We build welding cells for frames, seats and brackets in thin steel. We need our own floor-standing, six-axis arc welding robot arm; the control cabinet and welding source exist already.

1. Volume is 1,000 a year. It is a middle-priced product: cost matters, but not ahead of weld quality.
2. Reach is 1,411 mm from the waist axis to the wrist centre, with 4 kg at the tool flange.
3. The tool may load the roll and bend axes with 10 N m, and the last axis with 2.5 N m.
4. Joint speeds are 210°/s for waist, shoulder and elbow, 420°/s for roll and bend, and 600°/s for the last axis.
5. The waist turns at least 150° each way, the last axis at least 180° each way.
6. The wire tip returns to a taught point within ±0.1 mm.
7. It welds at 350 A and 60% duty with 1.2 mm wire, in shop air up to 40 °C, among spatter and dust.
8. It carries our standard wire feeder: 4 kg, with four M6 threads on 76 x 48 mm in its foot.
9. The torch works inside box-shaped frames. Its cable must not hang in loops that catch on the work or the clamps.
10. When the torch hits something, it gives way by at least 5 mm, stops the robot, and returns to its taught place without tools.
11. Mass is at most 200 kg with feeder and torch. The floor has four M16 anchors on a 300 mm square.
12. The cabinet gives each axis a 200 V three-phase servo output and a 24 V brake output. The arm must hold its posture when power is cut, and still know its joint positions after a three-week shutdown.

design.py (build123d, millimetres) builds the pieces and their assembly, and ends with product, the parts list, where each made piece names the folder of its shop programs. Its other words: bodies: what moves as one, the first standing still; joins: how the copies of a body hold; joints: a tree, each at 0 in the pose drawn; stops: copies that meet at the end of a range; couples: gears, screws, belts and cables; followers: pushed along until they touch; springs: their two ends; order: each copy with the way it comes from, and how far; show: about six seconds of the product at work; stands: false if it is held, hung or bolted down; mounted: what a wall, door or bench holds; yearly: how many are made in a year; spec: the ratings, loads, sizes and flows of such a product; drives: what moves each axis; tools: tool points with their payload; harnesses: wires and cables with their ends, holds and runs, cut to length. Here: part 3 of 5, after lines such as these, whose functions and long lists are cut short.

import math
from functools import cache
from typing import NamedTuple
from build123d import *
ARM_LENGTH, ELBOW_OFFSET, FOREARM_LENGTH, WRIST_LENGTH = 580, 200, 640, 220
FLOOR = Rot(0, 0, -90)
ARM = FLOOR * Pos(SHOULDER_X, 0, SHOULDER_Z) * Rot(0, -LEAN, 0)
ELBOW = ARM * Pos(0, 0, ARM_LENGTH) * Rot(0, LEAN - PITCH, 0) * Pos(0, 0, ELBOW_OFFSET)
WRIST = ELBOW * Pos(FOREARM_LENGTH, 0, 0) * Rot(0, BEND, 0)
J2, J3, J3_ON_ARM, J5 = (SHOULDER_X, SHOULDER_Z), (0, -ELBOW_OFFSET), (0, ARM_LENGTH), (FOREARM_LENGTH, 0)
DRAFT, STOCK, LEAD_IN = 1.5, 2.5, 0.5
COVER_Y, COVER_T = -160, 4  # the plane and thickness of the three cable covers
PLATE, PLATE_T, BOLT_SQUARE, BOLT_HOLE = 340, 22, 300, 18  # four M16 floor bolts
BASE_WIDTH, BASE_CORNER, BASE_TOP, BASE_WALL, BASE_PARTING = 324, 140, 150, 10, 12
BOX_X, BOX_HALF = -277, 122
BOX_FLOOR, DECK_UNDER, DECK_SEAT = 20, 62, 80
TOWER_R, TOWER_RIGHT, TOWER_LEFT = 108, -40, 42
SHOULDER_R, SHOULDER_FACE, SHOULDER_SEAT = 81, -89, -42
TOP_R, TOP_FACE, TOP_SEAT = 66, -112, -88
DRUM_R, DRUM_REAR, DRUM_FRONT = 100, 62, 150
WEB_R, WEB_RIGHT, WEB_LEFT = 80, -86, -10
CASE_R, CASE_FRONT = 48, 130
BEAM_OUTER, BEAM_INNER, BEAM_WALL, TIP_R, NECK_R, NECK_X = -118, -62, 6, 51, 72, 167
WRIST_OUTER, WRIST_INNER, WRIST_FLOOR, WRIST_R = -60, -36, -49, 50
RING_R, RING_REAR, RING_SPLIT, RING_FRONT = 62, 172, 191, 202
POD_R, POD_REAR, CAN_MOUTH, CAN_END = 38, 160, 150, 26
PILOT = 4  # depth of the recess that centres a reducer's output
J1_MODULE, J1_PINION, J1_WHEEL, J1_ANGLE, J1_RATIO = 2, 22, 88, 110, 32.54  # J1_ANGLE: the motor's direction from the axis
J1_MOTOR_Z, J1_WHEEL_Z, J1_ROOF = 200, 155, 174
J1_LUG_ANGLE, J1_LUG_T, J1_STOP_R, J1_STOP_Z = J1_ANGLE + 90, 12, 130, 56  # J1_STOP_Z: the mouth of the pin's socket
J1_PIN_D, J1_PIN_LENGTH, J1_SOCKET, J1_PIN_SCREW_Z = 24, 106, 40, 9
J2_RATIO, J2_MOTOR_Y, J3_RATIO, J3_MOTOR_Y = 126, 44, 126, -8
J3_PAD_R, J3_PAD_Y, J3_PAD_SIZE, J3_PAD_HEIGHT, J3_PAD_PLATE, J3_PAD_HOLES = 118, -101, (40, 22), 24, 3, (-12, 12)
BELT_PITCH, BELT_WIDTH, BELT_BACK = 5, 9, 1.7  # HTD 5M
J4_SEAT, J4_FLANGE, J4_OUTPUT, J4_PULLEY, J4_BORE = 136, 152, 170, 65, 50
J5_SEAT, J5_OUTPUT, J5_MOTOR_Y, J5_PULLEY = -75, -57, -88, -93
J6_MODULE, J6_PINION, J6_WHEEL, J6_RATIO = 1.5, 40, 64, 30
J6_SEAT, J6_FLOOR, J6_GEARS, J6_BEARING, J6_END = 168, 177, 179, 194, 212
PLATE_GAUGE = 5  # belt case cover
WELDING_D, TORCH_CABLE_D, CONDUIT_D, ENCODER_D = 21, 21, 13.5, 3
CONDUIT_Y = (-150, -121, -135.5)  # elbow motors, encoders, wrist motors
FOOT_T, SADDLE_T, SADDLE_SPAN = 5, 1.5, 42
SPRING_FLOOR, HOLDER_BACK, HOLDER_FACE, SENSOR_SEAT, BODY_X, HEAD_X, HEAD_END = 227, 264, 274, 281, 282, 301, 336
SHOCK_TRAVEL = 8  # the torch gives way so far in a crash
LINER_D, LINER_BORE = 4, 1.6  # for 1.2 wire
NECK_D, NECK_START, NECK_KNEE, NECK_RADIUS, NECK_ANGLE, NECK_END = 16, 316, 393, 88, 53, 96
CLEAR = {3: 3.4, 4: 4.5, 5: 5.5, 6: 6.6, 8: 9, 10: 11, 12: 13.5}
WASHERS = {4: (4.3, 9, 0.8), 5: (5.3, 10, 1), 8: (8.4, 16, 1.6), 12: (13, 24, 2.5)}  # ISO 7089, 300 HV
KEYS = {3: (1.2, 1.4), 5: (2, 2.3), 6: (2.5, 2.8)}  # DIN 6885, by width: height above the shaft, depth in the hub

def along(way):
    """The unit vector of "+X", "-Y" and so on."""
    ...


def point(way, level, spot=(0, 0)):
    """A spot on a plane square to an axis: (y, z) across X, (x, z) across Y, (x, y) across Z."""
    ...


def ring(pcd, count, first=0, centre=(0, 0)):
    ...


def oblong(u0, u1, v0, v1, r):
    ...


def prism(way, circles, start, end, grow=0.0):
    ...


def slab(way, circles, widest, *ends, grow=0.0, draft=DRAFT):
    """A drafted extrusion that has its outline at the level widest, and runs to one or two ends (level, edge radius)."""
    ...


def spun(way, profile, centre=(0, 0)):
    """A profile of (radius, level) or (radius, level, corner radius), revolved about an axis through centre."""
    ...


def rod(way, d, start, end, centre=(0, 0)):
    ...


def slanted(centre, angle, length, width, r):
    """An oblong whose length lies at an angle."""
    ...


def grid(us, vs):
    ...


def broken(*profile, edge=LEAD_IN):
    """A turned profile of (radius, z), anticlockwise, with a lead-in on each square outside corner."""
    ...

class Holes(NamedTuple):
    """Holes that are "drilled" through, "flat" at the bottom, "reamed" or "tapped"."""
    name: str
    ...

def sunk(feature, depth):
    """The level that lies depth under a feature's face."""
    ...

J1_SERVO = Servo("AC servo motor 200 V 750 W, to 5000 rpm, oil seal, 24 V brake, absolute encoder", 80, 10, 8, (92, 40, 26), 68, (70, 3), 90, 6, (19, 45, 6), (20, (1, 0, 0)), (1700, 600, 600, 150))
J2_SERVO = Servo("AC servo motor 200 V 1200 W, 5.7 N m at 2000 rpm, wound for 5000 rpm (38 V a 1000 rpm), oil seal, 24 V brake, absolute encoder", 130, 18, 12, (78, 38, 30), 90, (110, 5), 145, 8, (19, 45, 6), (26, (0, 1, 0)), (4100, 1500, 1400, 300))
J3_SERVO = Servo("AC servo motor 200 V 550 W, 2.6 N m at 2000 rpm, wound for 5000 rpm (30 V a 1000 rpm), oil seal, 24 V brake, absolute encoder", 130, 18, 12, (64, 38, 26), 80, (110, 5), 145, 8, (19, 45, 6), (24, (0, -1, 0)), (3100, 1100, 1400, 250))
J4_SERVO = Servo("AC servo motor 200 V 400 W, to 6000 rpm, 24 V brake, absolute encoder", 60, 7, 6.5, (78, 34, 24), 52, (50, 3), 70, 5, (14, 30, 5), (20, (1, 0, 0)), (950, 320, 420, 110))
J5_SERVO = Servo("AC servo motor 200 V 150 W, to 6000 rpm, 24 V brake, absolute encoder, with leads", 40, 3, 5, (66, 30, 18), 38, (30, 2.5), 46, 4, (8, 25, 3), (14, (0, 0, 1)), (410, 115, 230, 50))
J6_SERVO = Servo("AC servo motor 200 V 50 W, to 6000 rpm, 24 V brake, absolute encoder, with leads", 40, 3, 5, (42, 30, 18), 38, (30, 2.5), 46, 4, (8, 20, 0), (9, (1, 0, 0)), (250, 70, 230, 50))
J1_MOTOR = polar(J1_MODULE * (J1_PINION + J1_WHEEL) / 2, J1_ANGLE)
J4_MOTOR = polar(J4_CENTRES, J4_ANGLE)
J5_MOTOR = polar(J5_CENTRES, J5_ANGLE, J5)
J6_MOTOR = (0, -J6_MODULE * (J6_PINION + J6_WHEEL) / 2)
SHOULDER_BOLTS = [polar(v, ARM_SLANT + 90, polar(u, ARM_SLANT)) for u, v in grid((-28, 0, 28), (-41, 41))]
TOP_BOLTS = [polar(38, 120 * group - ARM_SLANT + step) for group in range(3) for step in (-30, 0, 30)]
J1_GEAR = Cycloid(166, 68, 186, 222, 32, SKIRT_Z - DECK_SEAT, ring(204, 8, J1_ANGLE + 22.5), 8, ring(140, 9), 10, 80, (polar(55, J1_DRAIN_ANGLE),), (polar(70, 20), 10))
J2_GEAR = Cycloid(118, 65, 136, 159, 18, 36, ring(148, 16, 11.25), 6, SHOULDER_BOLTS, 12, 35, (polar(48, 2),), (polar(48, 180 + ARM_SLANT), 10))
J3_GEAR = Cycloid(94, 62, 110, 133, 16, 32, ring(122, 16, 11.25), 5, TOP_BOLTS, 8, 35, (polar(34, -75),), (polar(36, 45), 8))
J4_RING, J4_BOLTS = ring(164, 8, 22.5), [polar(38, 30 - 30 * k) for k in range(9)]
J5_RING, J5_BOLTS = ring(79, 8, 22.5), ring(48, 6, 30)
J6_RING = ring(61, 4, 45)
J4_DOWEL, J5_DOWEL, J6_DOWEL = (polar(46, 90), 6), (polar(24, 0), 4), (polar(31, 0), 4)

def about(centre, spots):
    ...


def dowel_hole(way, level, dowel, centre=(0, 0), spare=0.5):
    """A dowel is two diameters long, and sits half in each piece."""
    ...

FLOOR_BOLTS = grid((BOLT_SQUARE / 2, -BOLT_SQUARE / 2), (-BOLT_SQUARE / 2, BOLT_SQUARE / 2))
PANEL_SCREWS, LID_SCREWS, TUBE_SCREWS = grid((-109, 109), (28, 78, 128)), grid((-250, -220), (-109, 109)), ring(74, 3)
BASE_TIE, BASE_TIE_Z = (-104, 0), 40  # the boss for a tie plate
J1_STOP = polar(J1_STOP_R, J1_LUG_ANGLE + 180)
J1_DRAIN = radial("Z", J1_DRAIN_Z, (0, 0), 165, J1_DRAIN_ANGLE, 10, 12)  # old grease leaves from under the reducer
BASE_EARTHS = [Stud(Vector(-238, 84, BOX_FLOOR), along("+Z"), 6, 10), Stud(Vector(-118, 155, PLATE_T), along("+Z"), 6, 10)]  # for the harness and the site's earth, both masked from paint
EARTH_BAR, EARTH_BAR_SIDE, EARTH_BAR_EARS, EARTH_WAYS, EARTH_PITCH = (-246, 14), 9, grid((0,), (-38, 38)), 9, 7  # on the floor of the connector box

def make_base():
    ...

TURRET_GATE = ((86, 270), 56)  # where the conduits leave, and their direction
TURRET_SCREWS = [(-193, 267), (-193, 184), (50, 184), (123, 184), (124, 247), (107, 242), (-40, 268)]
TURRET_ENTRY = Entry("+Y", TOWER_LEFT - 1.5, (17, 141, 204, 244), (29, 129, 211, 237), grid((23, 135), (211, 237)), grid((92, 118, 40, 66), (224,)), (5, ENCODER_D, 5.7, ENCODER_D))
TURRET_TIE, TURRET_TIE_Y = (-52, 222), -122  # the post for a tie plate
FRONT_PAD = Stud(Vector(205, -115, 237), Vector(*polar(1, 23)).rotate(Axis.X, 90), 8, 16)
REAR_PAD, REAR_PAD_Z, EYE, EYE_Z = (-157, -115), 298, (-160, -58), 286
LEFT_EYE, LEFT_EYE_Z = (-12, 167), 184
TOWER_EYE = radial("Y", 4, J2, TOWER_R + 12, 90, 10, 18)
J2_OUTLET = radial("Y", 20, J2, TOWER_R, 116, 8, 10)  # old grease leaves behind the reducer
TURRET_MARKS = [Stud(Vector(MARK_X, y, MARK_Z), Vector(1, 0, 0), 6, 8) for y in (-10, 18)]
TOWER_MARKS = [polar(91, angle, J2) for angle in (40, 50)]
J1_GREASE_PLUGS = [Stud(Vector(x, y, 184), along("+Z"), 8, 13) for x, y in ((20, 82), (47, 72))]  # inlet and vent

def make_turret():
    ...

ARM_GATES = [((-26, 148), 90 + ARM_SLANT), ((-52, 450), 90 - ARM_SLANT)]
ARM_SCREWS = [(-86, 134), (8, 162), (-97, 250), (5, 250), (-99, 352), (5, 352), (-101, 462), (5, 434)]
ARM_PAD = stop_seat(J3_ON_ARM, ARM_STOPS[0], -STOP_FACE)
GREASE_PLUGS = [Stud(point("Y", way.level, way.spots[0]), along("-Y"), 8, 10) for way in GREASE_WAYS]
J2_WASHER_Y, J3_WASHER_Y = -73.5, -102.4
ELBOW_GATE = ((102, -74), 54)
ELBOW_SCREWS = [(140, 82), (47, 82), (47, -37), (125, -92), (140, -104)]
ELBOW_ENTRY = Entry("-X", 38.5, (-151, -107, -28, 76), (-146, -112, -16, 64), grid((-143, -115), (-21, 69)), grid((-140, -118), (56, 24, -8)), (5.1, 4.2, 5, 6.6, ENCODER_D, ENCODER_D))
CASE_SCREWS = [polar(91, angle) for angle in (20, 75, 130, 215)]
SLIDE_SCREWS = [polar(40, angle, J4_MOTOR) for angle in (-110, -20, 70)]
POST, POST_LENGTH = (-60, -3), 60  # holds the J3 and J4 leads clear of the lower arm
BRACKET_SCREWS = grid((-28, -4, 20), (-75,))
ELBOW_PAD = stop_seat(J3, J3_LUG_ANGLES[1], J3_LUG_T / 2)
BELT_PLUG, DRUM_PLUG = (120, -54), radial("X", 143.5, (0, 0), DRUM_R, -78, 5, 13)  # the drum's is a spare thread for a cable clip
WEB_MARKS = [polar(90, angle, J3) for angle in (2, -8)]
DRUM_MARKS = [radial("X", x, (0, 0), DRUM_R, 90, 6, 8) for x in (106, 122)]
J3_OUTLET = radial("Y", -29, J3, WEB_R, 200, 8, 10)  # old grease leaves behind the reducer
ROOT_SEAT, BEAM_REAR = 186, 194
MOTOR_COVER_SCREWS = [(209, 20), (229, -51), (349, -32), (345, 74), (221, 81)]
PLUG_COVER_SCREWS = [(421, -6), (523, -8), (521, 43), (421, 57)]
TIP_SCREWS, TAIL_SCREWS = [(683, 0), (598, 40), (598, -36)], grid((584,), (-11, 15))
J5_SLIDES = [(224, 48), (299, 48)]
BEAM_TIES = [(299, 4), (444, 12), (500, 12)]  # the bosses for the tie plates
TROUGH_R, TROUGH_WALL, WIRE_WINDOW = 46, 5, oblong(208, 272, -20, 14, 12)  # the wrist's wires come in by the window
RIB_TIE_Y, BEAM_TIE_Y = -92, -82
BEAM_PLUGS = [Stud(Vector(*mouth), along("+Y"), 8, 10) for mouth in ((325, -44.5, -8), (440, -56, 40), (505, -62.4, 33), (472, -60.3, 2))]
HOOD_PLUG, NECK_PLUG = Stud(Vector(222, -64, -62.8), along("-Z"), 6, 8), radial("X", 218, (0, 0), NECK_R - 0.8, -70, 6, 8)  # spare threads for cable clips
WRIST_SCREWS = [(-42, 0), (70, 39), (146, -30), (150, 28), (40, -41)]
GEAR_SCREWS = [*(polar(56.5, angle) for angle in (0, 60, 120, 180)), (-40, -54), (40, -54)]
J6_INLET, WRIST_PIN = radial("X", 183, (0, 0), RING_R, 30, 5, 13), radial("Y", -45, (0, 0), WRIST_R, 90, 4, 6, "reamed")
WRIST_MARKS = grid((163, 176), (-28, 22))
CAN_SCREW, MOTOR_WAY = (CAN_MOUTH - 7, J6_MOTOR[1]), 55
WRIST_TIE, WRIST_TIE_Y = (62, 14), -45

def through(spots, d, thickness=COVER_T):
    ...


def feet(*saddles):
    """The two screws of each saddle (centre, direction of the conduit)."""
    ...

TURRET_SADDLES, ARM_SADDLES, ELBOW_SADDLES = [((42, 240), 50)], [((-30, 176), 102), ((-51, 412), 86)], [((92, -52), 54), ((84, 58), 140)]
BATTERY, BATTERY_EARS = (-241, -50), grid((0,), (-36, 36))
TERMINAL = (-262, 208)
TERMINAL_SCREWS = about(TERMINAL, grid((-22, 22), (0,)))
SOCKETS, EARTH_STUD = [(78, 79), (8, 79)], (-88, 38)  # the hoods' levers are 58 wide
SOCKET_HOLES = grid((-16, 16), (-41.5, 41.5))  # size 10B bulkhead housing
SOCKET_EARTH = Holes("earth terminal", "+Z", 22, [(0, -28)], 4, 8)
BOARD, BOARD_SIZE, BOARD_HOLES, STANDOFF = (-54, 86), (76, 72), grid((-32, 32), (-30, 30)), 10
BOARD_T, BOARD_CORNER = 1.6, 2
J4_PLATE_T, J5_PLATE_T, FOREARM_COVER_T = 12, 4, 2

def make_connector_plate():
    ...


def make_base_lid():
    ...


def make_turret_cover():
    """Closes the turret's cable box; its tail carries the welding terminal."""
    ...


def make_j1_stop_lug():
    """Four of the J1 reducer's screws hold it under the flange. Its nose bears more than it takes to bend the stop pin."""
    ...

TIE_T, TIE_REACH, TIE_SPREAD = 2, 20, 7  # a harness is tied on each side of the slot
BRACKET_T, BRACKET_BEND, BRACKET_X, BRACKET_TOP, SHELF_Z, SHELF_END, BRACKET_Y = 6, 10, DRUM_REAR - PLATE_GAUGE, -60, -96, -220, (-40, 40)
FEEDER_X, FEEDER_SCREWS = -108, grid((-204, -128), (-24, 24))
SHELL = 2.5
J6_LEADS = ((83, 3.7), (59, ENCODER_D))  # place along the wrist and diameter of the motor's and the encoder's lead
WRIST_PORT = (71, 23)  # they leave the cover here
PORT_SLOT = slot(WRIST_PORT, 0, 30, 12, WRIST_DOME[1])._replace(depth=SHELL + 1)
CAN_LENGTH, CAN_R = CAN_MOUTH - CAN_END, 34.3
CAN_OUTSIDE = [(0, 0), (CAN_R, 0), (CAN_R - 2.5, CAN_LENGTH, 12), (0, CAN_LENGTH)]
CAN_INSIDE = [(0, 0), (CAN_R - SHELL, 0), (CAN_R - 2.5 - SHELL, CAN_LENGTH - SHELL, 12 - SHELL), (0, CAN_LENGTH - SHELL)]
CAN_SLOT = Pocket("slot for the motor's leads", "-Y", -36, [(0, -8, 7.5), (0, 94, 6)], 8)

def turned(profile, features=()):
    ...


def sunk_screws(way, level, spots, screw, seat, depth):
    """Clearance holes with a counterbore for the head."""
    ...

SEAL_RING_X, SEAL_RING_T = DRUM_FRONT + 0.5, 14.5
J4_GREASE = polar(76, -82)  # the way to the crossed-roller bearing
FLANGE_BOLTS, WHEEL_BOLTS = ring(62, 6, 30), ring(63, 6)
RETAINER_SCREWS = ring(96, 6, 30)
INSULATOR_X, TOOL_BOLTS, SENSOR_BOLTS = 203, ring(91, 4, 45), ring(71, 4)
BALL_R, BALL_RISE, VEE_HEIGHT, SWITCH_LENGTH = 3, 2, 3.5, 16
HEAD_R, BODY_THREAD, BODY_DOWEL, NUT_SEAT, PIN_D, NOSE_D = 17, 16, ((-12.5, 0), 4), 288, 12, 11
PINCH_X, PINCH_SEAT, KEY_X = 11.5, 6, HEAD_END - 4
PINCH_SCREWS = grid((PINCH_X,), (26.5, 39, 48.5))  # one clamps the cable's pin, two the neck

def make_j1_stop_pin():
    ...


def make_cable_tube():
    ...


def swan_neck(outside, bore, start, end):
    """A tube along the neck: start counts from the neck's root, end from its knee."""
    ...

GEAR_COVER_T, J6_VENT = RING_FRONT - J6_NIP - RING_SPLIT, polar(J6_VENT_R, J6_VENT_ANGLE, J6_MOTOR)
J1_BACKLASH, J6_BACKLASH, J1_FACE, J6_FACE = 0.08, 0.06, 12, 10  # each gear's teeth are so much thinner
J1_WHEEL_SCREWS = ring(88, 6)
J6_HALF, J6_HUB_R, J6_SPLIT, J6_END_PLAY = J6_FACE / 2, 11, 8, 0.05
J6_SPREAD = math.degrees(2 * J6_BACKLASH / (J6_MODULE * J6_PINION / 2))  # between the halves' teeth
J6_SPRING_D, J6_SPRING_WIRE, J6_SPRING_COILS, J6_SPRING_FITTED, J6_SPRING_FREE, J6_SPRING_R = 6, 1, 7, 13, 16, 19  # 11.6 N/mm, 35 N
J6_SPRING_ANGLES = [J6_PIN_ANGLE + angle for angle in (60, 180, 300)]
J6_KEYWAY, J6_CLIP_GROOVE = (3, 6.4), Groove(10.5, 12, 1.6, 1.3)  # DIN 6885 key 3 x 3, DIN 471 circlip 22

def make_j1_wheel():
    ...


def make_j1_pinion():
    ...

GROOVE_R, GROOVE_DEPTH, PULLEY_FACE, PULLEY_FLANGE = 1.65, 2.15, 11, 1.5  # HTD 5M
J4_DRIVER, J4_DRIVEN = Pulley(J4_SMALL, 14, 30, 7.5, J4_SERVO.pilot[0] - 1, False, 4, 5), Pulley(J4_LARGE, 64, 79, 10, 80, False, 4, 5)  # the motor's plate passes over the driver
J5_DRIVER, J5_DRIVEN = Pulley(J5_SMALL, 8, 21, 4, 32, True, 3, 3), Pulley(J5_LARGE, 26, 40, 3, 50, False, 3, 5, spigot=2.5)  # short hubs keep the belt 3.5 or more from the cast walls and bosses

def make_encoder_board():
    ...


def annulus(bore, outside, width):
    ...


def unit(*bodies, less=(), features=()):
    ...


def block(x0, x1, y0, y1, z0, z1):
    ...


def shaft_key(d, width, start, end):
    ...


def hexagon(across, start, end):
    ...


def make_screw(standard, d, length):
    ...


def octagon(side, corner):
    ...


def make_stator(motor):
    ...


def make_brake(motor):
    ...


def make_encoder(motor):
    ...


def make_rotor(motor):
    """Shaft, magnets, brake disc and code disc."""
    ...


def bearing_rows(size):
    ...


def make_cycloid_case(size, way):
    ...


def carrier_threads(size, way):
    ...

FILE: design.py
def make_cycloid_carrier(size, way):
    r = size.carrier / 2 - 0.01
    seats = [corner for row in bearing_rows(size) for corner in ((r, row), (r - 0.99, row), (r - 0.99, row + 10), (r, row + 10))]
    return unit(spun(way, [(size.bore / 2, 0), (r - 0.5, 0), (r, 0.5), *seats, (r, size.length), (size.bore / 2, size.length)]),
                features=[carrier_threads(size, way), Holes("grease", way, 0, size.grease, 8, size.length), dowel_hole(way, 0, size.dowel, spare=0)])


def make_main_bearing(size):
    return annulus(size.carrier - 1.94, size.carrier + 10, 10)


CENTRE_GEAR_THREADS = Holes("screws", "+Z", 0, J1_WHEEL_SCREWS, 5, 6.5)


def make_j1_centre_gear():
    return turned([(28.5, -25), (39, -25), (39, -6.5), (51, -6.5), (51, 0), (35, 0), (35, 28.5), (34.5, 29), (28.5, 29)], [CENTRE_GEAR_THREADS])


def make_input_gear(stem):
    """The keyed hub takes the motor's shaft from -z; the shaft's end bears on z = 0."""
    body = spun("Z", broken((9.5, -39), (16, -39), (16, 7), (9, 7), (9, stem), (3.3, stem), (3.3, 0), (9.5, 0)))
    return unit(body, less=[block(0, 12.3, -3, 3, -39, -1)])


# ---------------------------------------------------------------- strain wave units: the seat of the case on z = 0, output toward +z
J4_THREADS = Holes("screws", "+Z", J4_OUTPUT - J4_SEAT, J4_BOLTS, 6, 16, "tapped")
J5_THREADS = Holes("screws", "+Z", J5_OUTPUT - J5_SEAT, J5_BOLTS, 5, 10, "tapped")
GEARHEAD_LENGTH = 28
GEARHEAD_THREADS = Holes("screws", "-Z", -GEARHEAD_LENGTH, ring(J6_SERVO.pcd, 4, 45), 4, 7)
GEARHEAD_END = Holes("end screw", "+Z", 15, [(0, 0)], 4, 10, "tapped")


def make_j4_circular_spline():
    return turned([(32.05, -44), (69, -44), (69.99, -43), (69.99, 0), (88, 0), (88, 16), (60.05, 16), (60.05, -36), (32.05, -36)], [through(J4_RING, CLEAR[6], 16), Holes("grease", "+Z", 16, [J4_GREASE], 3, 8)])


def make_j4_flexspline():
    return turned([(57, -35.9), (59.99, -35.9), (59.99, 33.5), (59.5, 34), (27.45, 34), (27.45, 22), (33, 22), (33, -8), (57, -8)], [J4_THREADS, dowel_hole("+Z", J4_THREADS.level, J4_DOWEL, spare=0)])


def make_j4_wave_generator():
    return unit(spun("Z", [(28, -72), (32, -72), (32, -35.9), (56.5, -35.9), (56.5, -16), (32, -16), (32, 20), (28, 20)]), shaft_key(J4_DRIVEN.bore, J4_DRIVEN.key, -70, -49))


def make_j5_circular_spline():
    return turned([(13.05, -17), (34.5, -17), (34.99, -16.5), (34.99, 0), (44, 0), (44, 7), (29.05, 7), (29.05, -13), (13.05, -13)], [through(J5_RING, CLEAR[4], 7)])


def make_j5_flexspline():
    return turned([(26, -12.9), (29, -12.9), (29, 7.1), (31.99, 7.1), (31.99, 17.5), (31.5, 18), (9.05, 18), (9.05, 9), (14, 9), (14, 1), (26, 1)], [J5_THREADS, dowel_hole("+Z", J5_THREADS.level, J5_DOWEL, spare=0)])


def make_j5_wave_generator():
    return unit(spun("Z", [(9.5, -36.5), (13, -36.5), (13, -12.9), (25.5, -12.9), (25.5, -4), (13, -4), (13, 8), (9.5, 8)]), shaft_key(J5_DRIVEN.bore, J5_DRIVEN.key, -35, -18.5))


def make_j6_gearhead_case():
    return unit(spun("Z", [(0, -22), (19, -22), (19, 0), (33.99, 0), (33.99, 4), (0, 4)]), prism("Z", octagon(40, 3), -GEARHEAD_LENGTH, -21),
                less=[rod("Z", 30, -GEARHEAD_LENGTH, -2), rod("Z", 14.06, -2, 4)], features=[through(J6_RING, CLEAR[3], 4), GEARHEAD_THREADS])


def make_j6_gearhead_output():
    return unit(spun("Z", [(0, -6), (13.5, -6), (13.5, -20), (14.5, -20), (14.5, -2.1), (7, -2.1), (7, 8), (5, 8), (5, 15), (0, 15)]), block(0, 6.2, -1.5, 1.5, 8.5, 14.5), features=[GEARHEAD_END])


def make_j6_wave_generator():
    return unit(rod("Z", 26, -20, -9), rod("Z", 14, -9, -6.1), less=[rod("Z", 8, -20, -6) - block(3.5, 9, -9, 9, -21, -5)])


def make_belt(small, large, centres):
    """The large pulley is at the origin and the small one on +X; the teeth are left off"""
    wheels = [(0, 0, large.r), (centres, 0, small.r)]
    return unit(prism("Z", wheels, 0, BELT_WIDTH, BELT_BACK), less=[prism("Z", wheels, 0, BELT_WIDTH)])


# ---------------------------------------------------------------- small bought parts
def make_lip_seal(bore, outside, width):
    r, big = bore / 2, outside / 2
    return turned([(r + 1, 0), (big, 0), (big, width), (big - 1.5, width), (big - 1.5, 1.5), (r + 2.2, 1.5), (r + 1.6, width - 1), (r, width - 1), (r, width - 2)])


def make_stop_pad(d, height):
    return unit(spun("Z", [(0, -12), (4, -12), (4, 0), (d / 2, 0), (d / 2 - 0.5, height, 4), (0, height)]))


def make_j3_stop_pad():
    """Urethane, bonded to a steel plate; the screws' heads lie under its stroke."""
    return unit(slab("Z", slanted((0, 0), 0, *J3_PAD_SIZE, 4), 0, (J3_PAD_HEIGHT, 2)),
                features=sunk_screws("+Z", J3_PAD_HEIGHT, grid(J3_PAD_HOLES, (0,)), 4, J3_PAD_HEIGHT - J3_PAD_PLATE, J3_PAD_HEIGHT))


def make_eye_bolt():  # DIN 580 M10
    eye = Solid.make_torus(17.5, 5, Plane((0, 0, 23), z_dir=(0, 1, 0)))
    return unit(spun("Z", [(0, -17), (5, -17), (5, 0), (12.5, 0), (12.5, 5), (7, 9), (0, 9)]), eye)


def make_port_plug():  # DIN 908
    return unit(spun("Z", broken((0, -8), (5, -8), (5, 0), (7, 0), (7, 3), (0, 3))), less=[hexagon(5, -2, 3)])


def make_earth_screw():
    return unit(spun("Z", [(0, -7), (3, -7), (3, 0), (5.5, 0), (5.5, 1), (5, 1), (5, 7), (0, 7)]), less=[hexagon(5, 3.7, 7)])


def earth_way(k):
    """The place of a way along the earth bar, from 0 on."""
    return (k - (EARTH_WAYS - 1) / 2) * EARTH_PITCH


def make_earth_bar():
    """Each wire has a cross hole and a clamping screw of its own."""
    side, ways = EARTH_BAR_SIDE, [earth_way(k) for k in range(EARTH_WAYS)]
    return unit(block(-side / 2, side / 2, -43, 43, 0, side), *(rod("Z", 5.5, side, side + 3, (0, y)) for y in ways),
                features=[through(EARTH_BAR_EARS, CLEAR[4], side), Holes("ways", "+X", side / 2, grid(ways, (side / 2,)), 4.5, side)])


def make_anchor_bolt():
    """With its washer; the part that is in the floor is left off"""
    return unit(spun("Z", [(0, 1 - PLATE_T), (8, 1 - PLATE_T), (8, 0), (15, 0), (15, 3), (12, 3), (12, 17.5), (10.5, 19), (0, 19)]), less=[hexagon(14, 10, 19)])


def make_conduit_grommet():
    """The conduits run along X; z = 0 lies against the cover."""
    return unit(prism("Z", slanted((0, 0), 0, 14, 40, 6.5), -49, 0), less=[rod("X", CONDUIT_D, -8, 8, (0, COVER_Y - y)) for y in CONDUIT_Y])


def make_wire_grommet():
    return unit(prism("Y", WIRE_WINDOW, -70, -30) & rod("X", 2 * (TROUGH_R + TROUGH_WALL), 200, 280), less=[rod("X", 2 * TROUGH_R + 2, 200, 280), prism("Y", WIRE_WINDOW, -70, -30, -11.5)])


ENTRY_T = 17


def make_entry_frame(entry):
    """Drawn in its link's frame."""
    top = sunk(entry, -ENTRY_T)
    return unit(prism(entry.way, oblong(*entry.frame, 4), entry.level, top),
                features=[Holes("screws", entry.way, top, entry.screws, CLEAR[4], ENTRY_T), *(Holes("lead", entry.way, top, [place], d, ENTRY_T) for place, d in zip(entry.leads, entry.grips))])


def make_port_grommet():
    """Drawn in the wrist cover's frame."""
    top = PORT_SLOT.level
    return unit(prism("Z", PORT_SLOT.outline, top - SHELL, top, 0.1), prism("Z", PORT_SLOT.outline, top, top + 1, 2), less=[rod("Z", d, 0, top + 1, (x, WRIST_PORT[1])) for x, d in J6_LEADS])

def make_can_strip():
    """It closes the motor can's slot round the two leads, and is drawn in the can's frame."""
    proud = spun("Z", [(0, 0), (CAN_R + 1, 0), (CAN_R - 1.5, CAN_LENGTH), (0, CAN_LENGTH)])
    lip = (prism("Y", CAN_SLOT.outline, -40, -20, 2) & proud) - spun("Z", CAN_OUTSIDE)
    barb = prism("Y", [(0, 26, 7), CAN_SLOT.outline[1]], -40, -20, 0.6) & spun("Z", CAN_INSIDE)
    under = spun("Z", [(0, 0), (CAN_R - SHELL - 1.2, 0), (CAN_R - SHELL - 3.7, CAN_LENGTH), (0, CAN_LENGTH)])
    return unit((CAN_SLOT.solids()[0] & proud) - spun("Z", CAN_INSIDE), lip, barb, less=[under, *(rod("Y", d, -40, -20, (0, CAN_MOUTH - x)) for x, d in J6_LEADS)])


def make_socket():
    """Size 10B bulkhead housing with its insert, the screw terminal of its leading earth contact, and locking pins; the plate lies on z = 0."""
    return unit(prism("Z", slanted((0, 0), 0, 43, 93, 4), -4, 0), prism("Z", slanted((0, 0), 0, 43, 73, 4), -28, -4), prism("Z", slanted((0, 0), 0, 34, 64, 3), 0, 14),
                *(rod("X", 6, -25, 25, (y, -16)) for y in (-22, 22)), prism("Z", slanted(SOCKET_EARTH.spots[0], 0, 10, 7, 1), 14, SOCKET_EARTH.level),
                less=[prism("Z", slanted((0, 0), 0, 35, 65, 3), -28, -12)], features=[Holes("screws", "+Z", 0, SOCKET_HOLES, CLEAR[4], 4), SOCKET_EARTH])


def make_harness_post():
    return unit(hexagon(7, 0, POST_LENGTH), rod("Z", 4, -12, 0), less=[rod("Z", 4, POST_LENGTH - 10, POST_LENGTH)])


def make_standoff():
    return unit(hexagon(5.5, 0, STANDOFF), rod("Z", 3, -COVER_T, 0), less=[rod("Z", 3, 3, STANDOFF)])


def make_battery():
    return unit(prism("Z", slanted((0, 0), 0, 32, 82, 5), 0, 4), slab("Z", slanted((0, 0), 0, 32, 58, 3), 4, (18, 2)), features=[through(BATTERY_EARS, CLEAR[4])])


TERMINAL_THREADS = Holes("screws", "-Z", 0, grid((-22, 22), (0,)), 5, 9, "tapped")


def make_welding_terminal():
    return unit(slab("Z", [(-24, -4, 20), (22, 2, 24)], 0, (34, 9)), less=[rod("Z", 16, 22, 34, (-10, -3)) - rod("Z", 10, 20, 32, (-10, -3))], features=[TERMINAL_THREADS])


FEEDER_THREADS = Holes("screws", "-Z", SHELF_Z, FEEDER_SCREWS, 6, 13, "tapped")
OUTLET_X, OUTLET_R, FEEDER_INLET = FEEDER_X + 16, 19, Vector(FEEDER_X, 6, 76)
PIN_LENGTH, NOSE_LENGTH, FERRULE_LENGTH, LINER_HEAD = NECK_START - BODY_X, 8, 20, 9
PIN_TIP, GAS_WAYS = -PIN_LENGTH - NOSE_LENGTH, ring(5.2, 3)
# The socket leads the pin's O-ring in by a cone, and its floor holds the liner's head against the pin; the wire's guide ends there
OUTLET_SOCKET = [(r, OUTLET_X + z) for r, z in ((0, 0), (PIN_D / 2 + LEAD_IN, 0), (PIN_D / 2, -1), (PIN_D / 2, -PIN_LENGTH), (NOSE_D / 2, -PIN_LENGTH - 1.5), (NOSE_D / 2, PIN_TIP - LINER_HEAD), (0, PIN_TIP - LINER_HEAD))]
OUTLET_THREAD = Holes("pinch screw", "+Z", -1, [(OUTLET_X - 7, PINCH_X)], 4, 14, "tapped")


def make_wire_feeder():
    """Drawn in the elbow's frame: roll box with its lid, two pressure knobs, gear case, motor, outlet and supply inlet."""
    return unit(prism("Y", oblong(-226, FEEDER_X, SHELF_Z, 56, 8), -30, 40), slab("Y", oblong(-220, FEEDER_X - 6, -84, 44, 10), -30, (-42, 4)),
                *(spun("Z", [(0, 50), (6, 50), (6, 60), (11, 60), (11, 82, 4), (0, 82)], (x, -20)) for x in (-206, -160)),
                slab("Y", [(-165, -25, 48)], 40, (84, 10)), spun("Z", [(0, -10), (31, -10), (31, 95, 8), (0, 95)], (-180, 73)),
                rod("X", 2 * OUTLET_R, FEEDER_X, OUTLET_X), rod("X", 14, -244, -226), prism("X", oblong(-9, 21, 50, 91, 8), FEEDER_X - 34, FEEDER_X),
                less=[spun("X", OUTLET_SOCKET), rod("X", 2, -244, FEEDER_X), block(FEEDER_X, OUTLET_X, 0, OUTLET_R, -1, 1)],
                features=[FEEDER_THREADS, OUTLET_THREAD, *sunk_screws("+Z", OUTLET_R, OUTLET_THREAD.spots, 4, OUTLET_R - PINCH_SEAT, OUTLET_R)])


# The boot is stretched over the feeder's outlet and closes on the cable's sleeve: it covers the pin's ferrule and the pinch screw, which are at the arc's voltage
FEEDER_BOOT_LENGTH = 62
FEEDER_BOOT_INSIDE = [(TORCH_CABLE_D / 2, FEEDER_BOOT_LENGTH), (TORCH_CABLE_D / 2 + 0.1, FEEDER_BOOT_LENGTH - 8), (OUTLET_R - 0.3, 18), (OUTLET_R - 0.1, 0)]
FEEDER_BOOT_OUTSIDE = [(r + SHELL, z) for r, z in FEEDER_BOOT_INSIDE[::-1]]


def make_feeder_boot():
    return turned(FEEDER_BOOT_OUTSIDE + FEEDER_BOOT_INSIDE)


NOSE_RING = -PIN_LENGTH - 4


def make_cable_end():
    """A plain pin, crimped on the torch cable. It is clamped and passes the current. Its bore centres the liner, the gas passes beside that in three flutes, and its nose seals with an O-ring."""
    nose, groove, guide = NOSE_D / 2 - 0.05, NOSE_D / 2 - 1.2, LINER_D / 2 + 0.15
    return turned([(guide, PIN_TIP), (nose - 0.3, PIN_TIP), (nose, PIN_TIP + 0.5), (nose, NOSE_RING - 1), (groove, NOSE_RING - 1), (groove, NOSE_RING + 1), (nose, NOSE_RING + 1),
                   (nose, -PIN_LENGTH), (PIN_D / 2 - 0.01, 1 - PIN_LENGTH), (PIN_D / 2 - 0.01, 0), (9.5, 0), (9.5, FERRULE_LENGTH), (4, FERRULE_LENGTH), (guide, FERRULE_LENGTH - 5)],
                  [Holes("gas flutes", "+Z", FERRULE_LENGTH, GAS_WAYS, 2, FERRULE_LENGTH - PIN_TIP)])


def make_shock_switch():
    return turned([(0, -SWITCH_LENGTH), (2.5, -SWITCH_LENGTH), (2.5, -0.5), (1.03, -0.5), (1.03, -14), (0, -14)])


def make_switch_plunger():
    return turned([(0, -4), (1, -4), (1, SHOCK_TRAVEL), (0, SHOCK_TRAVEL)])


def make_seat_pin():
    ball = Solid.make_sphere(BALL_R, Plane((0, 0, BALL_RISE))) & rod("Z", 8, 0, 6)
    return unit(spun("Z", [(0, -5), (1.7, -5), (SHANK_R, -4.5), (SHANK_R, 0), (3.5, 0), (3.5, 1), (0, 1)]), ball)


def make_seat_vee():
    """Its 90 degree groove runs along X."""
    apex = SENSOR_SEAT - HOLDER_FACE - BALL_RISE - BALL_R * math.sqrt(2)
    groove = Solid.extrude(Face(Wire.make_polygon([(-5, 0, apex), (-5, 5, apex + 5), (-5, -5, apex + 5)])), (10, 0, 0))
    return unit(spun("Z", [(0, -5), (1.7, -5), (SHANK_R, -4.5), (SHANK_R, 0), (4, 0), (4, VEE_HEIGHT), (0, VEE_HEIGHT)]), less=[groove])


def make_body_nut():
    return unit(hexagon(19, 0, 5), less=[rod("Z", BODY_THREAD, 0, 5)])


def make_flange_sleeve():
    return turned([(2.15, -3.5), (2.8, -3.5), (INSERT_R, -3), (INSERT_R, 0), (4, 0), (4, 1), (2.15, 1)])


def make_tool_insert():
    return turned([(2, -1), (5, -1), (5, 0), (INSERT_R, 0), (INSERT_R, 6.5), (2.8, 7), (2, 7)])


SHANK_R, INSERT_R = 2.01, 3.04  # pressed into reamed holes of 4, and into drilled holes of 6 in the laminate


def make_circlip():  # DIN 471 22 x 1.2
    lugs = grid((12.9,), (-3, 3))
    return unit(rod("Z", 25.4, 0, 1.2, (-0.6, 0)), *(rod("Z", 4.2, 0, 1.2, lug) for lug in lugs),
                less=[rod("Z", 2 * J6_CLIP_GROOVE.floor, 0, 1.2), block(0, 20, -0.8, 0.8, 0, 1.2)], features=[through(lugs, 2, 1.2)])


BUSH_X, BUSH_LIP, BUSH_PORT = 85, 95, 101


def make_cable_bush():
    """Pushed on the cable's end, it keeps the torch cable straight along the wrist, and bends with it in a crash. A thin lip keeps dust out of the sensor,
    and the stop circuit's leads leave by a port."""
    ferrule, bore = BODY_X - FERRULE_LENGTH - BUSH_X, TORCH_CABLE_D / 2 + 0.2
    profile = [(bore, 0), (12.2, 0), (12.2, BUSH_LIP - 7), (24.8, BUSH_LIP), (24.8, BUSH_LIP + 1), (12.2, BUSH_LIP - 6), (12.2, ferrule + 16), (9.3, ferrule + 16), (9.3, ferrule), (bore, ferrule)]
    return turned(profile, [Holes("port", "+X", 15, [(0, BUSH_PORT + 5)], 12, 8)])


def make_neck_sleeve():
    return swan_neck(NECK_D + 1.4, NECK_D - 0.4, HEAD_END - NECK_START + 0.2, NECK_END)


def make_neck_liner():
    """The wire's liner is one length without a joint, pushed in from the feeder's end. This is its front, through pin and neck to the contact tip;
    its middle, from inside one ferrule to inside the other, belongs to the torch cable."""
    return swan_neck(LINER_D, LINER_BORE, -PIN_LENGTH, NECK_END + 62.8)


def make_liner_head():
    """The rear of the same liner, in the feeder's pin. Its head has a funnel for the wire, and stands on the pin's nose clear of the gas flutes."""
    rear = PIN_TIP - LINER_HEAD
    return turned([(2.5, rear), (3.5, rear), (3.5, PIN_TIP - 3), (2.6, PIN_TIP - 2), (2.6, PIN_TIP), (LINER_D / 2, PIN_TIP), (LINER_D / 2, 0), (LINER_BORE / 2, 0), (LINER_BORE / 2, rear + 5)])


def make_nozzle_insulator():
    """It covers the tip holder, and its skirt laps over the neck's sleeve."""
    return turned([(8.75, -5), (9.8, -5), (9.8, 2), (9, 2), (9, 24), (9.5, 24), (9.5, 40), (8, 40), (8, 52), (5.5, 52), (5.5, 43), (6, 43), (6, 27), (6.2, 27), (6.2, 24), (7.6, 24), (7.6, 0.5), (8.75, 0.5)])


def make_insulator_ferrule():
    return turned([(9, 2), (9.8, 2), (9.8, 24), (9, 24)])


def make_contact_tip():
    return turned([(1.6, -7), (3, -7), (3, 0), (4, 0), (4, 20), (2.5, 28), (0.65, 28), (0.65, -4)])


def make_dowel(d, length):
    return turned(broken((0, 0), (d / 2, 0), (d / 2, length), (0, length), edge=0.4))


DIAMOND_PLAY, DIAMOND_LAND, DIAMOND_WAIST = 0.03, 0.15, 0.7  # the head's clearance; the width of its lands and of its waist, in diameters


def make_diamond_pin(d, half):
    """Its round half is pressed in. Its head bears on two lands only, and lets the hole stray about 0.09 either way along X."""
    shank, head = d / 2 + 0.01, (d - DIAMOND_PLAY) / 2
    blank = turned(broken((0, 0), (shank, 0), (shank, half), (head, half), (head, 2 * half), (0, 2 * half)))
    flank = [(DIAMOND_LAND * d / 2, -head), (DIAMOND_WAIST * d / 2, 0), (DIAMOND_LAND * d / 2, head)]
    with BuildPart() as pin:
        add(blank)
        with BuildSketch(Plane.XY.offset(half)):
            Circle(d)
            Polygon(*flank, *((-x, -y) for x, y in flank), align=None, mode=Mode.SUBTRACT)
        extrude(amount=half, mode=Mode.SUBTRACT)
    return pin.part


def make_o_ring(bore, cord=2, groove=1.5):
    with BuildPart() as seal:
        Torus(bore / 2 - groove + cord / 2, cord / 2)
    return seal.part


# ================================================================ where everything sits
def seat(frame, way, level, centre=(0, 0), turn=0):
    """A piece's z points along way, and its x along the plane's first axis, turned by turn."""
    return frame * Plane(point(way, level, centre), x_dir=point(way, 0, (1, 0)), z_dir=along(way)).location * Rot(0, 0, turn)


def spot(frame, *place):
    return [round(v, 3) for v in (frame * Pos(*place)).position]


def heading(frame, *way):
    return [round(v, 6) for v in ((frame * Pos(*way)).position - frame.position).normalized()]


J4_MOTOR_X = DRUM_REAR - J4_PLATE_T
J2_STEM, J3_STEM = 37, 31
MOTORS = {1: seat(FLOOR, "-Z", J1_MOTOR_Z, J1_MOTOR), 2: seat(FLOOR, "-Y", J2_MOTOR_Y, J2, 180), 3: seat(ELBOW, "-Y", J3_MOTOR_Y, J3, 180),
          4: seat(ELBOW, "+X", J4_MOTOR_X, J4_MOTOR, 180), 5: seat(ELBOW, "-Y", J5_MOTOR_Y, J5_MOTOR), 6: seat(WRIST, "+X", J6_SEAT - GEARHEAD_LENGTH, J6_MOTOR, 90)}
SERVOS = dict(enumerate((J1_SERVO, J2_SERVO, J3_SERVO, J4_SERVO, J5_SERVO, J6_SERVO), 1))
J1_UNIT, J2_UNIT, J3_UNIT = FLOOR * Pos(0, 0, DECK_SEAT), FLOOR * Pos(point("Y", SHOULDER_SEAT - PILOT, J2)), ELBOW * Pos(point("Y", TOP_SEAT - PILOT, J3))
J4_UNIT, J5_UNIT, J6_UNIT = seat(ELBOW, "+X", J4_SEAT), seat(ELBOW, "+Y", J5_SEAT, J5), seat(WRIST, "+X", J6_SEAT, J6_MOTOR, 90)
J1_MESH = J1_ANGLE + 180 / J1_PINION  # a gap of the pinion faces a tooth of the wheel
J1_WHEEL_AT, J1_PINION_AT = seat(FLOOR, "+Z", J1_WHEEL_Z, turn=J1_ANGLE), seat(FLOOR, "+Z", J1_WHEEL_Z - 1, J1_MOTOR, J1_MESH)
J6_PINION_AT = J6_UNIT * Rot(0, 0, 180 / J6_PINION - J6_SPREAD / 2)
J6_HUB_AT = J6_PINION_AT * Pos(0, 0, 8)
J6_LOOSE_AT = seat(J6_HUB_AT, "+Z", J6_SPLIT - J6_END_PLAY - J6_HALF, turn=J6_SPREAD)
J6_SPRINGS = [seat(J6_HUB_AT * Rot(0, 0, angle), "+Y", -J6_SPRING_FITTED / 2, (J6_SPRING_R, J6_SPLIT)) for angle in J6_SPRING_ANGLES]
PULLEYS = {J4_DRIVER: seat(ELBOW, "+X", J4_PULLEY - J4_DRIVER.teeth_from, J4_MOTOR, 180), J4_DRIVEN: seat(ELBOW, "-X", J4_PULLEY + PULLEY_FACE + J4_DRIVEN.teeth_from),
           J5_DRIVER: seat(ELBOW, "-Y", J5_PULLEY, J5_MOTOR), J5_DRIVEN: seat(ELBOW, "-Y", J5_PULLEY, J5)}
J3_PADS = [ARM * ARM_PAD.location, ELBOW * ELBOW_PAD.location]
GATES = [seat(frame, "-Y", COVER_Y, *gate) for frame, gate in ((FLOOR, TURRET_GATE), (ARM, ARM_GATES[0]), (ARM, ARM_GATES[1]), (ELBOW, ELBOW_GATE))]
SADDLES = [seat(frame, "-Y", COVER_Y - COVER_T, centre, angle - 90) for frame, saddles in ((FLOOR, TURRET_SADDLES), (ARM, ARM_SADDLES), (ELBOW, ELBOW_SADDLES)) for centre, angle in saddles]
EARTHS = [seat(FLOOR, "+X", BOX_X, EARTH_STUD), *(FLOOR * stud.place() for stud in BASE_EARTHS)]
CABLE_ENDS, BODY = [seat(ELBOW, "+X", OUTLET_X), seat(WRIST, "-X", BODY_X)], seat(WRIST, "+X", BODY_X)
TIES = [seat(FLOOR, "-Z", BASE_TIE_Z, BASE_TIE, 180), seat(FLOOR, "-Y", TURRET_TIE_Y, TURRET_TIE), seat(ELBOW, "-Y", RIB_TIE_Y, BEAM_TIES[0]),
        seat(ELBOW, "-Y", BEAM_TIE_Y, BEAM_TIES[1], 180), seat(ELBOW, "-Y", BEAM_TIE_Y, BEAM_TIES[2]), seat(WRIST, "+Y", WRIST_TIE_Y, WRIST_TIE, 180),
        seat(ELBOW, "-X", DRUM_REAR - PLATE_GAUGE - POST_LENGTH, POST, 180)]
TORCH = WRIST * Pos(NECK_KNEE, 0, 0) * Rot(0, 90 + NECK_ANGLE, 0) * Pos(0, 0, NECK_END)  # the tip holder's frame


class Screws(NamedTuple):
    body: str
    d: int
    length: int
    places: list
    standard: str = "ISO4762"

    @property
    def piece(self):
        return {"ISO4762": "Screw", "ISO7380": "Button screw", "ISO4026": "Set screw"}[self.standard] + f" M{self.d}x{self.length}"


def on(frame, way, level, spots=((0, 0),)):
    return [seat(frame, way, level, place) for place in spots]


def motor_screws(axis, body, length):
    motor = SERVOS[axis]
    return Screws(body, motor.screw, length, on(MOTORS[axis], "-Z", -motor.flange, ring(motor.pcd, 4, 45)))


def pulley_screw(body, size):
    """Its tip bears on the key."""
    return Screws(body, size.screw, 5, on(PULLEYS[size], "+X", size.bore / 2 + KEYS[size.key][0] + 5, [(0, size.set_screw().at.Z)]), "ISO4026")


def saddle_screws(body, *numbers):
    return Screws(body, 5, 8, [place for k in numbers for place in on(SADDLES[k], "+Z", FOOT_T + SADDLE_T, feet(((0, 0), 90)))])


def entry_screws(body, frame, entry):
    return Screws(body, 4, 25, on(frame, entry.way, sunk(entry, -ENTRY_T), entry.screws))


def pad_screws(body, k):
    return Screws(body, 4, 12, on(J3_PADS[k], "+Z", J3_PAD_PLATE, grid(J3_PAD_HOLES, (0,))))


def tie_screws(body, first, last):
    return Screws(body, 4, 8, [place * Pos(0, 0, TIE_T) for place in TIES[first - 1:last]])


# Cap screws are class 12.9. All screws go in with thread locker, but for those through the three PC-ABS covers, which it would crack: these have a nylon patch.
# The reducers' carriers, the flanges of the J1 motor and the J6 gearhead, and the gear cover are bedded in liquid gasket
SCREWS = {
    "base tie": tie_screws("base", 1, 1), "turret tie": tie_screws("turret", 2, 2), "forearm ties": tie_screws("forearm", 3, 5), "wrist tie": tie_screws("wrist", 6, 6),
    "elbow tie": tie_screws("elbow", 7, 7),
    "J1 carrier": Screws("base", 10, 35, on(FLOOR, "-Z", DECK_UNDER, J1_GEAR.carrier_spots)),
    "cable tube": Screws("base", 5, 12, on(FLOOR, "-Z", DECK_UNDER - 4, TUBE_SCREWS)),
    "connector plate": Screws("base", 5, 12, on(FLOOR, "-X", BOX_X - COVER_T, PANEL_SCREWS)),
    "sockets": Screws("base", 4, 8, on(FLOOR, "-X", BOX_X - COVER_T - 4, [hole for place in SOCKETS for hole in about(place, SOCKET_HOLES)])),
    "board": Screws("base", 3, 6, on(FLOOR, "+X", BOX_X + STANDOFF + BOARD_T, about(BOARD, BOARD_HOLES))),
    "J1 drain": Screws("base", 10, 10, [FLOOR * J1_DRAIN.place()], "ISO4026"),
    "base lid": Screws("base", 5, 12, on(FLOOR, "+Z", BASE_TOP + COVER_T, LID_SCREWS)),
    "battery": Screws("base", 4, 8, on(FLOOR, "-Z", BASE_TOP - 4, about(BATTERY, BATTERY_EARS))),
    "J1 stop": Screws("base", 6, 18, on(FLOOR, "-Z", J1_PIN_SCREW_Z, [J1_STOP])),
    "earth bar": Screws("base", 4, 16, on(FLOOR, "+Z", BOX_FLOOR + EARTH_BAR_SIDE, about(EARTH_BAR, EARTH_BAR_EARS))),
    "J1 case": Screws("turret", 8, 35, on(J1_UNIT, "-Z", J1_GEAR.flange_from, J1_GEAR.case_spots[4:])),
    "J1 lug": Screws("turret", 8, 45, on(J1_UNIT, "-Z", J1_GEAR.flange_from - J1_LUG_T, J1_GEAR.case_spots[:4])),
    "J1 grease plugs": Screws("turret", 8, 8, [FLOOR * plug.place() for plug in J1_GREASE_PLUGS], "ISO4026"),
    "J1 wheel": Screws("J1 centre gear", 5, 18, on(J1_WHEEL_AT, "+Z", J1_FACE, J1_WHEEL_SCREWS)),
    "J1 pinion": Screws("J1 rotor", 6, 16, on(J1_PINION_AT, "-Z", -2)),
    "J1 motor": motor_screws(1, "turret", 18),
    "J2 case": Screws("turret", 6, 30, on(J2_UNIT, "-Y", J2_GEAR.flange_from, J2_GEAR.case_spots)),
    "J2 input": Screws("J2 rotor", 6, 50, on(MOTORS[2], "+Z", J2_SERVO.shaft[1] + J2_STEM)),
    "J2 motor": motor_screws(2, "turret", 25),
    "turret cover": Screws("turret", 5, 12, on(FLOOR, "-Y", COVER_Y - COVER_T, TURRET_SCREWS)),
    "terminal": Screws("turret", 5, 12, on(FLOOR, "+Y", COVER_Y, TERMINAL_SCREWS)),
    "turret saddle": saddle_screws("turret", 0),
    "tower marks": Screws("turret", 6, 6, on(FLOOR, "-Y", TOWER_RIGHT, TOWER_MARKS), "ISO4026"),
    "turret marks": Screws("turret", 6, 6, [FLOOR * mark.place() for mark in TURRET_MARKS], "ISO4026"),
    "J2 outlet": Screws("turret", 8, 8, [FLOOR * J2_OUTLET.place()], "ISO4026"),
    "tower plug": Screws("turret", 10, 10, [FLOOR * TOWER_EYE.place()], "ISO4026"),
    "turret entry": entry_screws("turret", FLOOR, TURRET_ENTRY),
    "J2 carrier": Screws("lower arm", 12, 50, on(ARM, "-Y", J2_WASHER_Y - WASHERS[12][2], SHOULDER_BOLTS)),
    "J3 carrier": Screws("lower arm", 8, 25, on(ARM, "-Y", J3_WASHER_Y - WASHERS[8][2], about(J3_ON_ARM, TOP_BOLTS))),
    "grease plugs": Screws("lower arm", 8, 8, [ARM * plug.place() for plug in GREASE_PLUGS], "ISO4026"),
    "arm cover": Screws("lower arm", 5, 12, on(ARM, "-Y", COVER_Y - COVER_T, ARM_SCREWS)),
    "arm saddles": saddle_screws("lower arm", 1, 2),
    "arm pad": pad_screws("lower arm", 0), "elbow pad": pad_screws("elbow", 1),
    "J3 case": Screws("elbow", 5, 30, on(J3_UNIT, "-Y", J3_GEAR.flange_from, J3_GEAR.case_spots)),
    "J3 input": Screws("J3 rotor", 6, 45, on(MOTORS[3], "+Z", J3_SERVO.shaft[1] + J3_STEM)),
    "J3 motor": motor_screws(3, "elbow", 25),
    "J4 ring": Screws("elbow", 6, 45, on(ELBOW, "+X", SEAL_RING_X + SEAL_RING_T, J4_RING)),
    "J4 input pulley": pulley_screw("J4 input", J4_DRIVEN),
    "J4 motor pulley": pulley_screw("J4 rotor", J4_DRIVER),
    "J4 motor": motor_screws(4, "elbow", 18),
    "J4 slide": Screws("elbow", 5, 22, on(ELBOW, "-X", J4_MOTOR_X - WASHERS[5][2], SLIDE_SCREWS)),
    "belt case": Screws("elbow", 5, 16, on(ELBOW, "-X", DRUM_REAR - PLATE_GAUGE, CASE_SCREWS)),
    "belt plug": Screws("elbow", 8, 8, on(ELBOW, "+X", CASE_FRONT, [BELT_PLUG]), "ISO4026"),
    "web marks": Screws("elbow", 6, 6, on(ELBOW, "-Y", WEB_RIGHT, WEB_MARKS), "ISO4026"),
    "drum marks": Screws("elbow", 6, 6, [ELBOW * mark.place() for mark in DRUM_MARKS], "ISO4026"),
    "drum plug": Screws("elbow", 5, 5, [ELBOW * DRUM_PLUG.place()], "ISO4026"),
    "J3 outlet": Screws("elbow", 8, 8, [ELBOW * J3_OUTLET.place()], "ISO4026"),
    "J4 grease plug": Screws("elbow", 5, 5, on(ELBOW, "+X", SEAL_RING_X + SEAL_RING_T, [J4_GREASE]), "ISO4026"),
    "elbow entry": entry_screws("elbow", ELBOW, ELBOW_ENTRY),
    "feeder outlet": Screws("elbow", 4, 16, on(ELBOW, "+Z", PINCH_SEAT, OUTLET_THREAD.spots)),
    "bracket": Screws("elbow", 8, 25, on(ELBOW, "-X", BRACKET_X - BRACKET_T, BRACKET_SCREWS)),
    "feeder": Screws("elbow", 6, 16, on(ELBOW, "-Z", SHELF_Z - BRACKET_T, FEEDER_SCREWS)),
    "elbow cover": Screws("elbow", 5, 12, on(ELBOW, "-Y", COVER_Y - COVER_T, ELBOW_SCREWS)),
    "elbow saddles": saddle_screws("elbow", 3, 4),
    "forearm": Screws("forearm", 6, 30, on(ELBOW, "+X", ROOT_SEAT, J4_BOLTS)),
    "beam plugs": Screws("forearm", 8, 8, [ELBOW * plug.place() for plug in BEAM_PLUGS], "ISO4026"),
    "hood plug": Screws("forearm", 6, 6, [ELBOW * HOOD_PLUG.place()], "ISO4026"),
    "neck plug": Screws("forearm", 6, 6, [ELBOW * NECK_PLUG.place()], "ISO4026"),
    "J5 case": Screws("forearm", 4, 16, on(J5_UNIT, "+Z", 7, J5_RING)),
    "J5 input pulley": pulley_screw("J5 input", J5_DRIVEN),
    "J5 motor pulley": pulley_screw("J5 rotor", J5_DRIVER),
    "J5 motor": motor_screws(5, "forearm", 10),
    "J5 slide": Screws("forearm", 4, 12, on(ELBOW, "-Y", J5_MOTOR_Y - J5_PLATE_T - WASHERS[4][2], J5_SLIDES)),
    "forearm covers": Screws("forearm", 4, 8, on(ELBOW, "-Y", BEAM_OUTER - FOREARM_COVER_T, MOTOR_COVER_SCREWS + PLUG_COVER_SCREWS)),
    "tip cover": Screws("forearm", 4, 10, on(ELBOW, "-Y", BEAM_OUTER - 3, TIP_SCREWS)),
    "tip cover tail": Screws("forearm", 3, 8, on(ELBOW, "-Y", BEAM_OUTER - 3, TAIL_SCREWS)),
    "wrist": Screws("wrist", 5, 16, on(WRIST, "+Y", WRIST_FLOOR, J5_BOLTS)),
    "wrist cover": Screws("wrist", 3, 10, on(WRIST, "+Y", WRIST_INNER + 3, WRIST_SCREWS)),
    "J6 motor": motor_screws(6, "wrist", 10),
    "wrist marks": Screws("wrist", 6, 6, on(WRIST, "-Y", WRIST_OUTER, WRIST_MARKS), "ISO4026"),
    "gearhead": Screws("wrist", 3, 18, on(J6_UNIT, "+Z", 4, J6_RING)),
    "J6 pinion": Screws("J6 pinion", 4, 10, on(J6_PINION_AT, "+Z", 16.5)),
    "gear cover": Screws("wrist", 4, 16, on(WRIST, "+X", RING_SPLIT + GEAR_COVER_T - 4.5, GEAR_SCREWS)),
    "J6 inlet": Screws("wrist", 5, 5, [WRIST * J6_INLET.place()], "ISO4026"),
    "J6 outlet": Screws("wrist", 5, 5, on(WRIST, "+X", RING_SPLIT + GEAR_COVER_T, [J6_VENT]), "ISO4026"),
    "retainer": Screws("wrist", 3, 12, on(WRIST, "+X", RING_FRONT + 6, RETAINER_SCREWS), "ISO7380"),

    "can left": Screws("wrist", 3, 8, on(WRIST, "+Y", CAN_R - 0.05, [CAN_SCREW])),
    "can right": Screws("wrist", 3, 8, on(WRIST, "-Y", 0.05 - CAN_R, [CAN_SCREW])),
    "J6 wheel": Screws("flange", 4, 12, on(WRIST, "-X", J6_GEARS + 4.5, WHEEL_BOLTS)),
    "insulating flange": Screws("flange", 4, 12, on(WRIST, "+X", WRIST_LENGTH - 3.5, FLANGE_BOLTS)),
    "sensor housing": Screws("flange", 4, 16, on(WRIST, "-X", WRIST_LENGTH + 24, SENSOR_BOLTS)),
    "tool": Screws("flange", 4, 16, on(WRIST, "+X", WRIST_LENGTH + 8, TOOL_BOLTS)),
    "cable clamp": Screws("torch", 4, 16, on(BODY, "+Y", PINCH_SEAT, PINCH_SCREWS[:1])),
    "neck clamp": Screws("torch", 4, 16, on(BODY, "+Y", PINCH_SEAT, PINCH_SCREWS[1:]))}


def fitted(piece):
    """Every copy of one size of screw, in the order of SCREWS."""
    return [place * make_screw(s.standard, s.d, s.length) for s in SCREWS.values() if s.piece == piece for place in s.places]


def pinned(frame, way, level, dowel, centre=(0, 0)):
    """A dowel that stands across a joint face."""
    place, d = dowel
    return seat(frame, way, level, about(centre, [place])[0]) * Pos(0, 0, -d) * make_dowel(d, 2 * d)


def clocked(frame, way, level, dowel, centre=(0, 0), half=None):
    """A diamond pin beside a pilot or a round pin. Its head points along way, and its lands lie square to the radius, so that it sets the angle alone."""
    place, d = dowel
    half = half or d
    return frame * Plane(point(way, level, about(centre, [place])[0]), x_dir=point(way, 0, place), z_dir=along(way)).location * Pos(0, 0, -half) * make_diamond_pin(d, half)


def screws(use):
    """The names of the copies of one entry of SCREWS."""
    mine, earlier = SCREWS[use], list(SCREWS)[:list(SCREWS).index(use)]
    before = sum(len(SCREWS[key].places) for key in earlier if SCREWS[key].piece == mine.piece)
    return [f"{mine.piece}-{before + k + 1}" for k in range(len(mine.places))]


if __name__ == "__main__":
    assembly = Compound(children=[
        FLOOR * make_base(),  # Base-1
        *[place * make_anchor_bolt() for place in on(FLOOR, "+Z", PLATE_T - 1, FLOOR_BOLTS[:2])],  # Front anchor bolt
        *[place * make_anchor_bolt() for place in on(FLOOR, "+Z", PLATE_T - 1, FLOOR_BOLTS[2:])],  # Rear anchor bolt
        seat(FLOOR, "+X", BOX_X - COVER_T) * make_connector_plate(),  # Connector plate-1
        seat(FLOOR, "+X", BOX_X - COVER_T, SOCKETS[0]) * make_socket(),  # Power socket-1
        seat(FLOOR, "+X", BOX_X - COVER_T, SOCKETS[1]) * make_socket(),  # Signal socket-1
        *[place * make_earth_screw() for place in EARTHS],  # Earth screw
        seat(FLOOR, "+Z", BOX_FLOOR, EARTH_BAR) * make_earth_bar(),  # Earth bar-1
        *[place * make_standoff() for place in on(FLOOR, "+X", BOX_X, about(BOARD, BOARD_HOLES))],  # Standoff
        seat(FLOOR, "+X", BOX_X + STANDOFF, BOARD) * make_encoder_board(),  # Encoder board-1
        seat(FLOOR, "+Z", BASE_TOP) * make_base_lid(),  # Base lid-1
        seat(FLOOR, "-Z", BASE_TOP, BATTERY) * make_battery(),  # Battery-1
        seat(FLOOR, "+Z", DECK_UNDER - 4) * make_cable_tube(),  # Cable tube-1
        seat(FLOOR, "+Z", DECK_UNDER + 1) * make_o_ring(58),  # Tube O-ring-1
        seat(FLOOR, "+Z", J1_STOP_Z - J1_SOCKET, J1_STOP) * make_j1_stop_pin(),  # J1 stop pin-1
        seat(J1_UNIT, "+Z", J1_GEAR.flange_from - J1_LUG_T, turn=J1_LUG_ANGLE) * make_j1_stop_lug(),  # J1 stop lug-1
        J1_UNIT * make_cycloid_carrier(J1_GEAR, "-Z"),  # J1 reducer carrier-1
        clocked(FLOOR, "+Z", DECK_SEAT, J1_GEAR.dowel),  # J1 dowel-1
        J1_UNIT * make_cycloid_case(J1_GEAR, "-Z"),  # J1 reducer case-1
        *[seat(J1_UNIT, "+Z", row) * make_main_bearing(J1_GEAR) for row in bearing_rows(J1_GEAR)],  # J1 main bearing
        seat(J1_UNIT, "+Z", J1_GEAR.flange_to + 4.4) * make_o_ring(J1_GEAR.body),  # J1 O-ring-1
        J1_WHEEL_AT * make_j1_centre_gear(),  # J1 centre gear-1
        J1_WHEEL_AT * make_j1_wheel(),  # J1 wheel-1
        seat(FLOOR, "+Z", J1_ROOF) * annulus(70, 76, 10),  # J1 gear bearing inner ring-1
        seat(FLOOR, "+Z", J1_ROOF) * annulus(76.1, 90, 10),  # J1 gear bearing outer ring-1
        seat(FLOOR, "-Z", J1_ROOF + 19) * make_lip_seal(54.96, 72, 8),  # J1 seal-1
        FLOOR * make_turret(),  # Turret-1
        J1_PINION_AT * make_j1_pinion(),  # J1 pinion-1
        J1_PINION_AT * Pos(0, 0, -2) * annulus(6.6, 22, 2),  # J1 pinion washer-1
        MOTORS[1] * make_stator(J1_SERVO),  # J1 stator-1
        seat(FLOOR, "-Z", J1_MOTOR_Z, J1_MOTOR, -J1_MESH) * make_rotor(J1_SERVO),  # J1 rotor-1
        MOTORS[1] * make_brake(J1_SERVO),  # J1 brake-1
        MOTORS[1] * make_encoder(J1_SERVO),  # J1 encoder-1
        seat(FLOOR, "-Y", COVER_Y) * make_turret_cover(),  # Turret cover-1
        seat(FLOOR, "-Y", COVER_Y - COVER_T, TERMINAL) * make_welding_terminal(),  # Welding terminal-1
        *[place * make_stop_pad(36, 19) for place in (FLOOR * FRONT_PAD.place(), seat(FLOOR, "+Z", REAR_PAD_Z, REAR_PAD))],  # J2 stop pad
        *[seat(FLOOR, "+Z", z, eye) * make_eye_bolt() for eye, z in ((EYE, EYE_Z), (LEFT_EYE, LEFT_EYE_Z))],  # Eye bolt
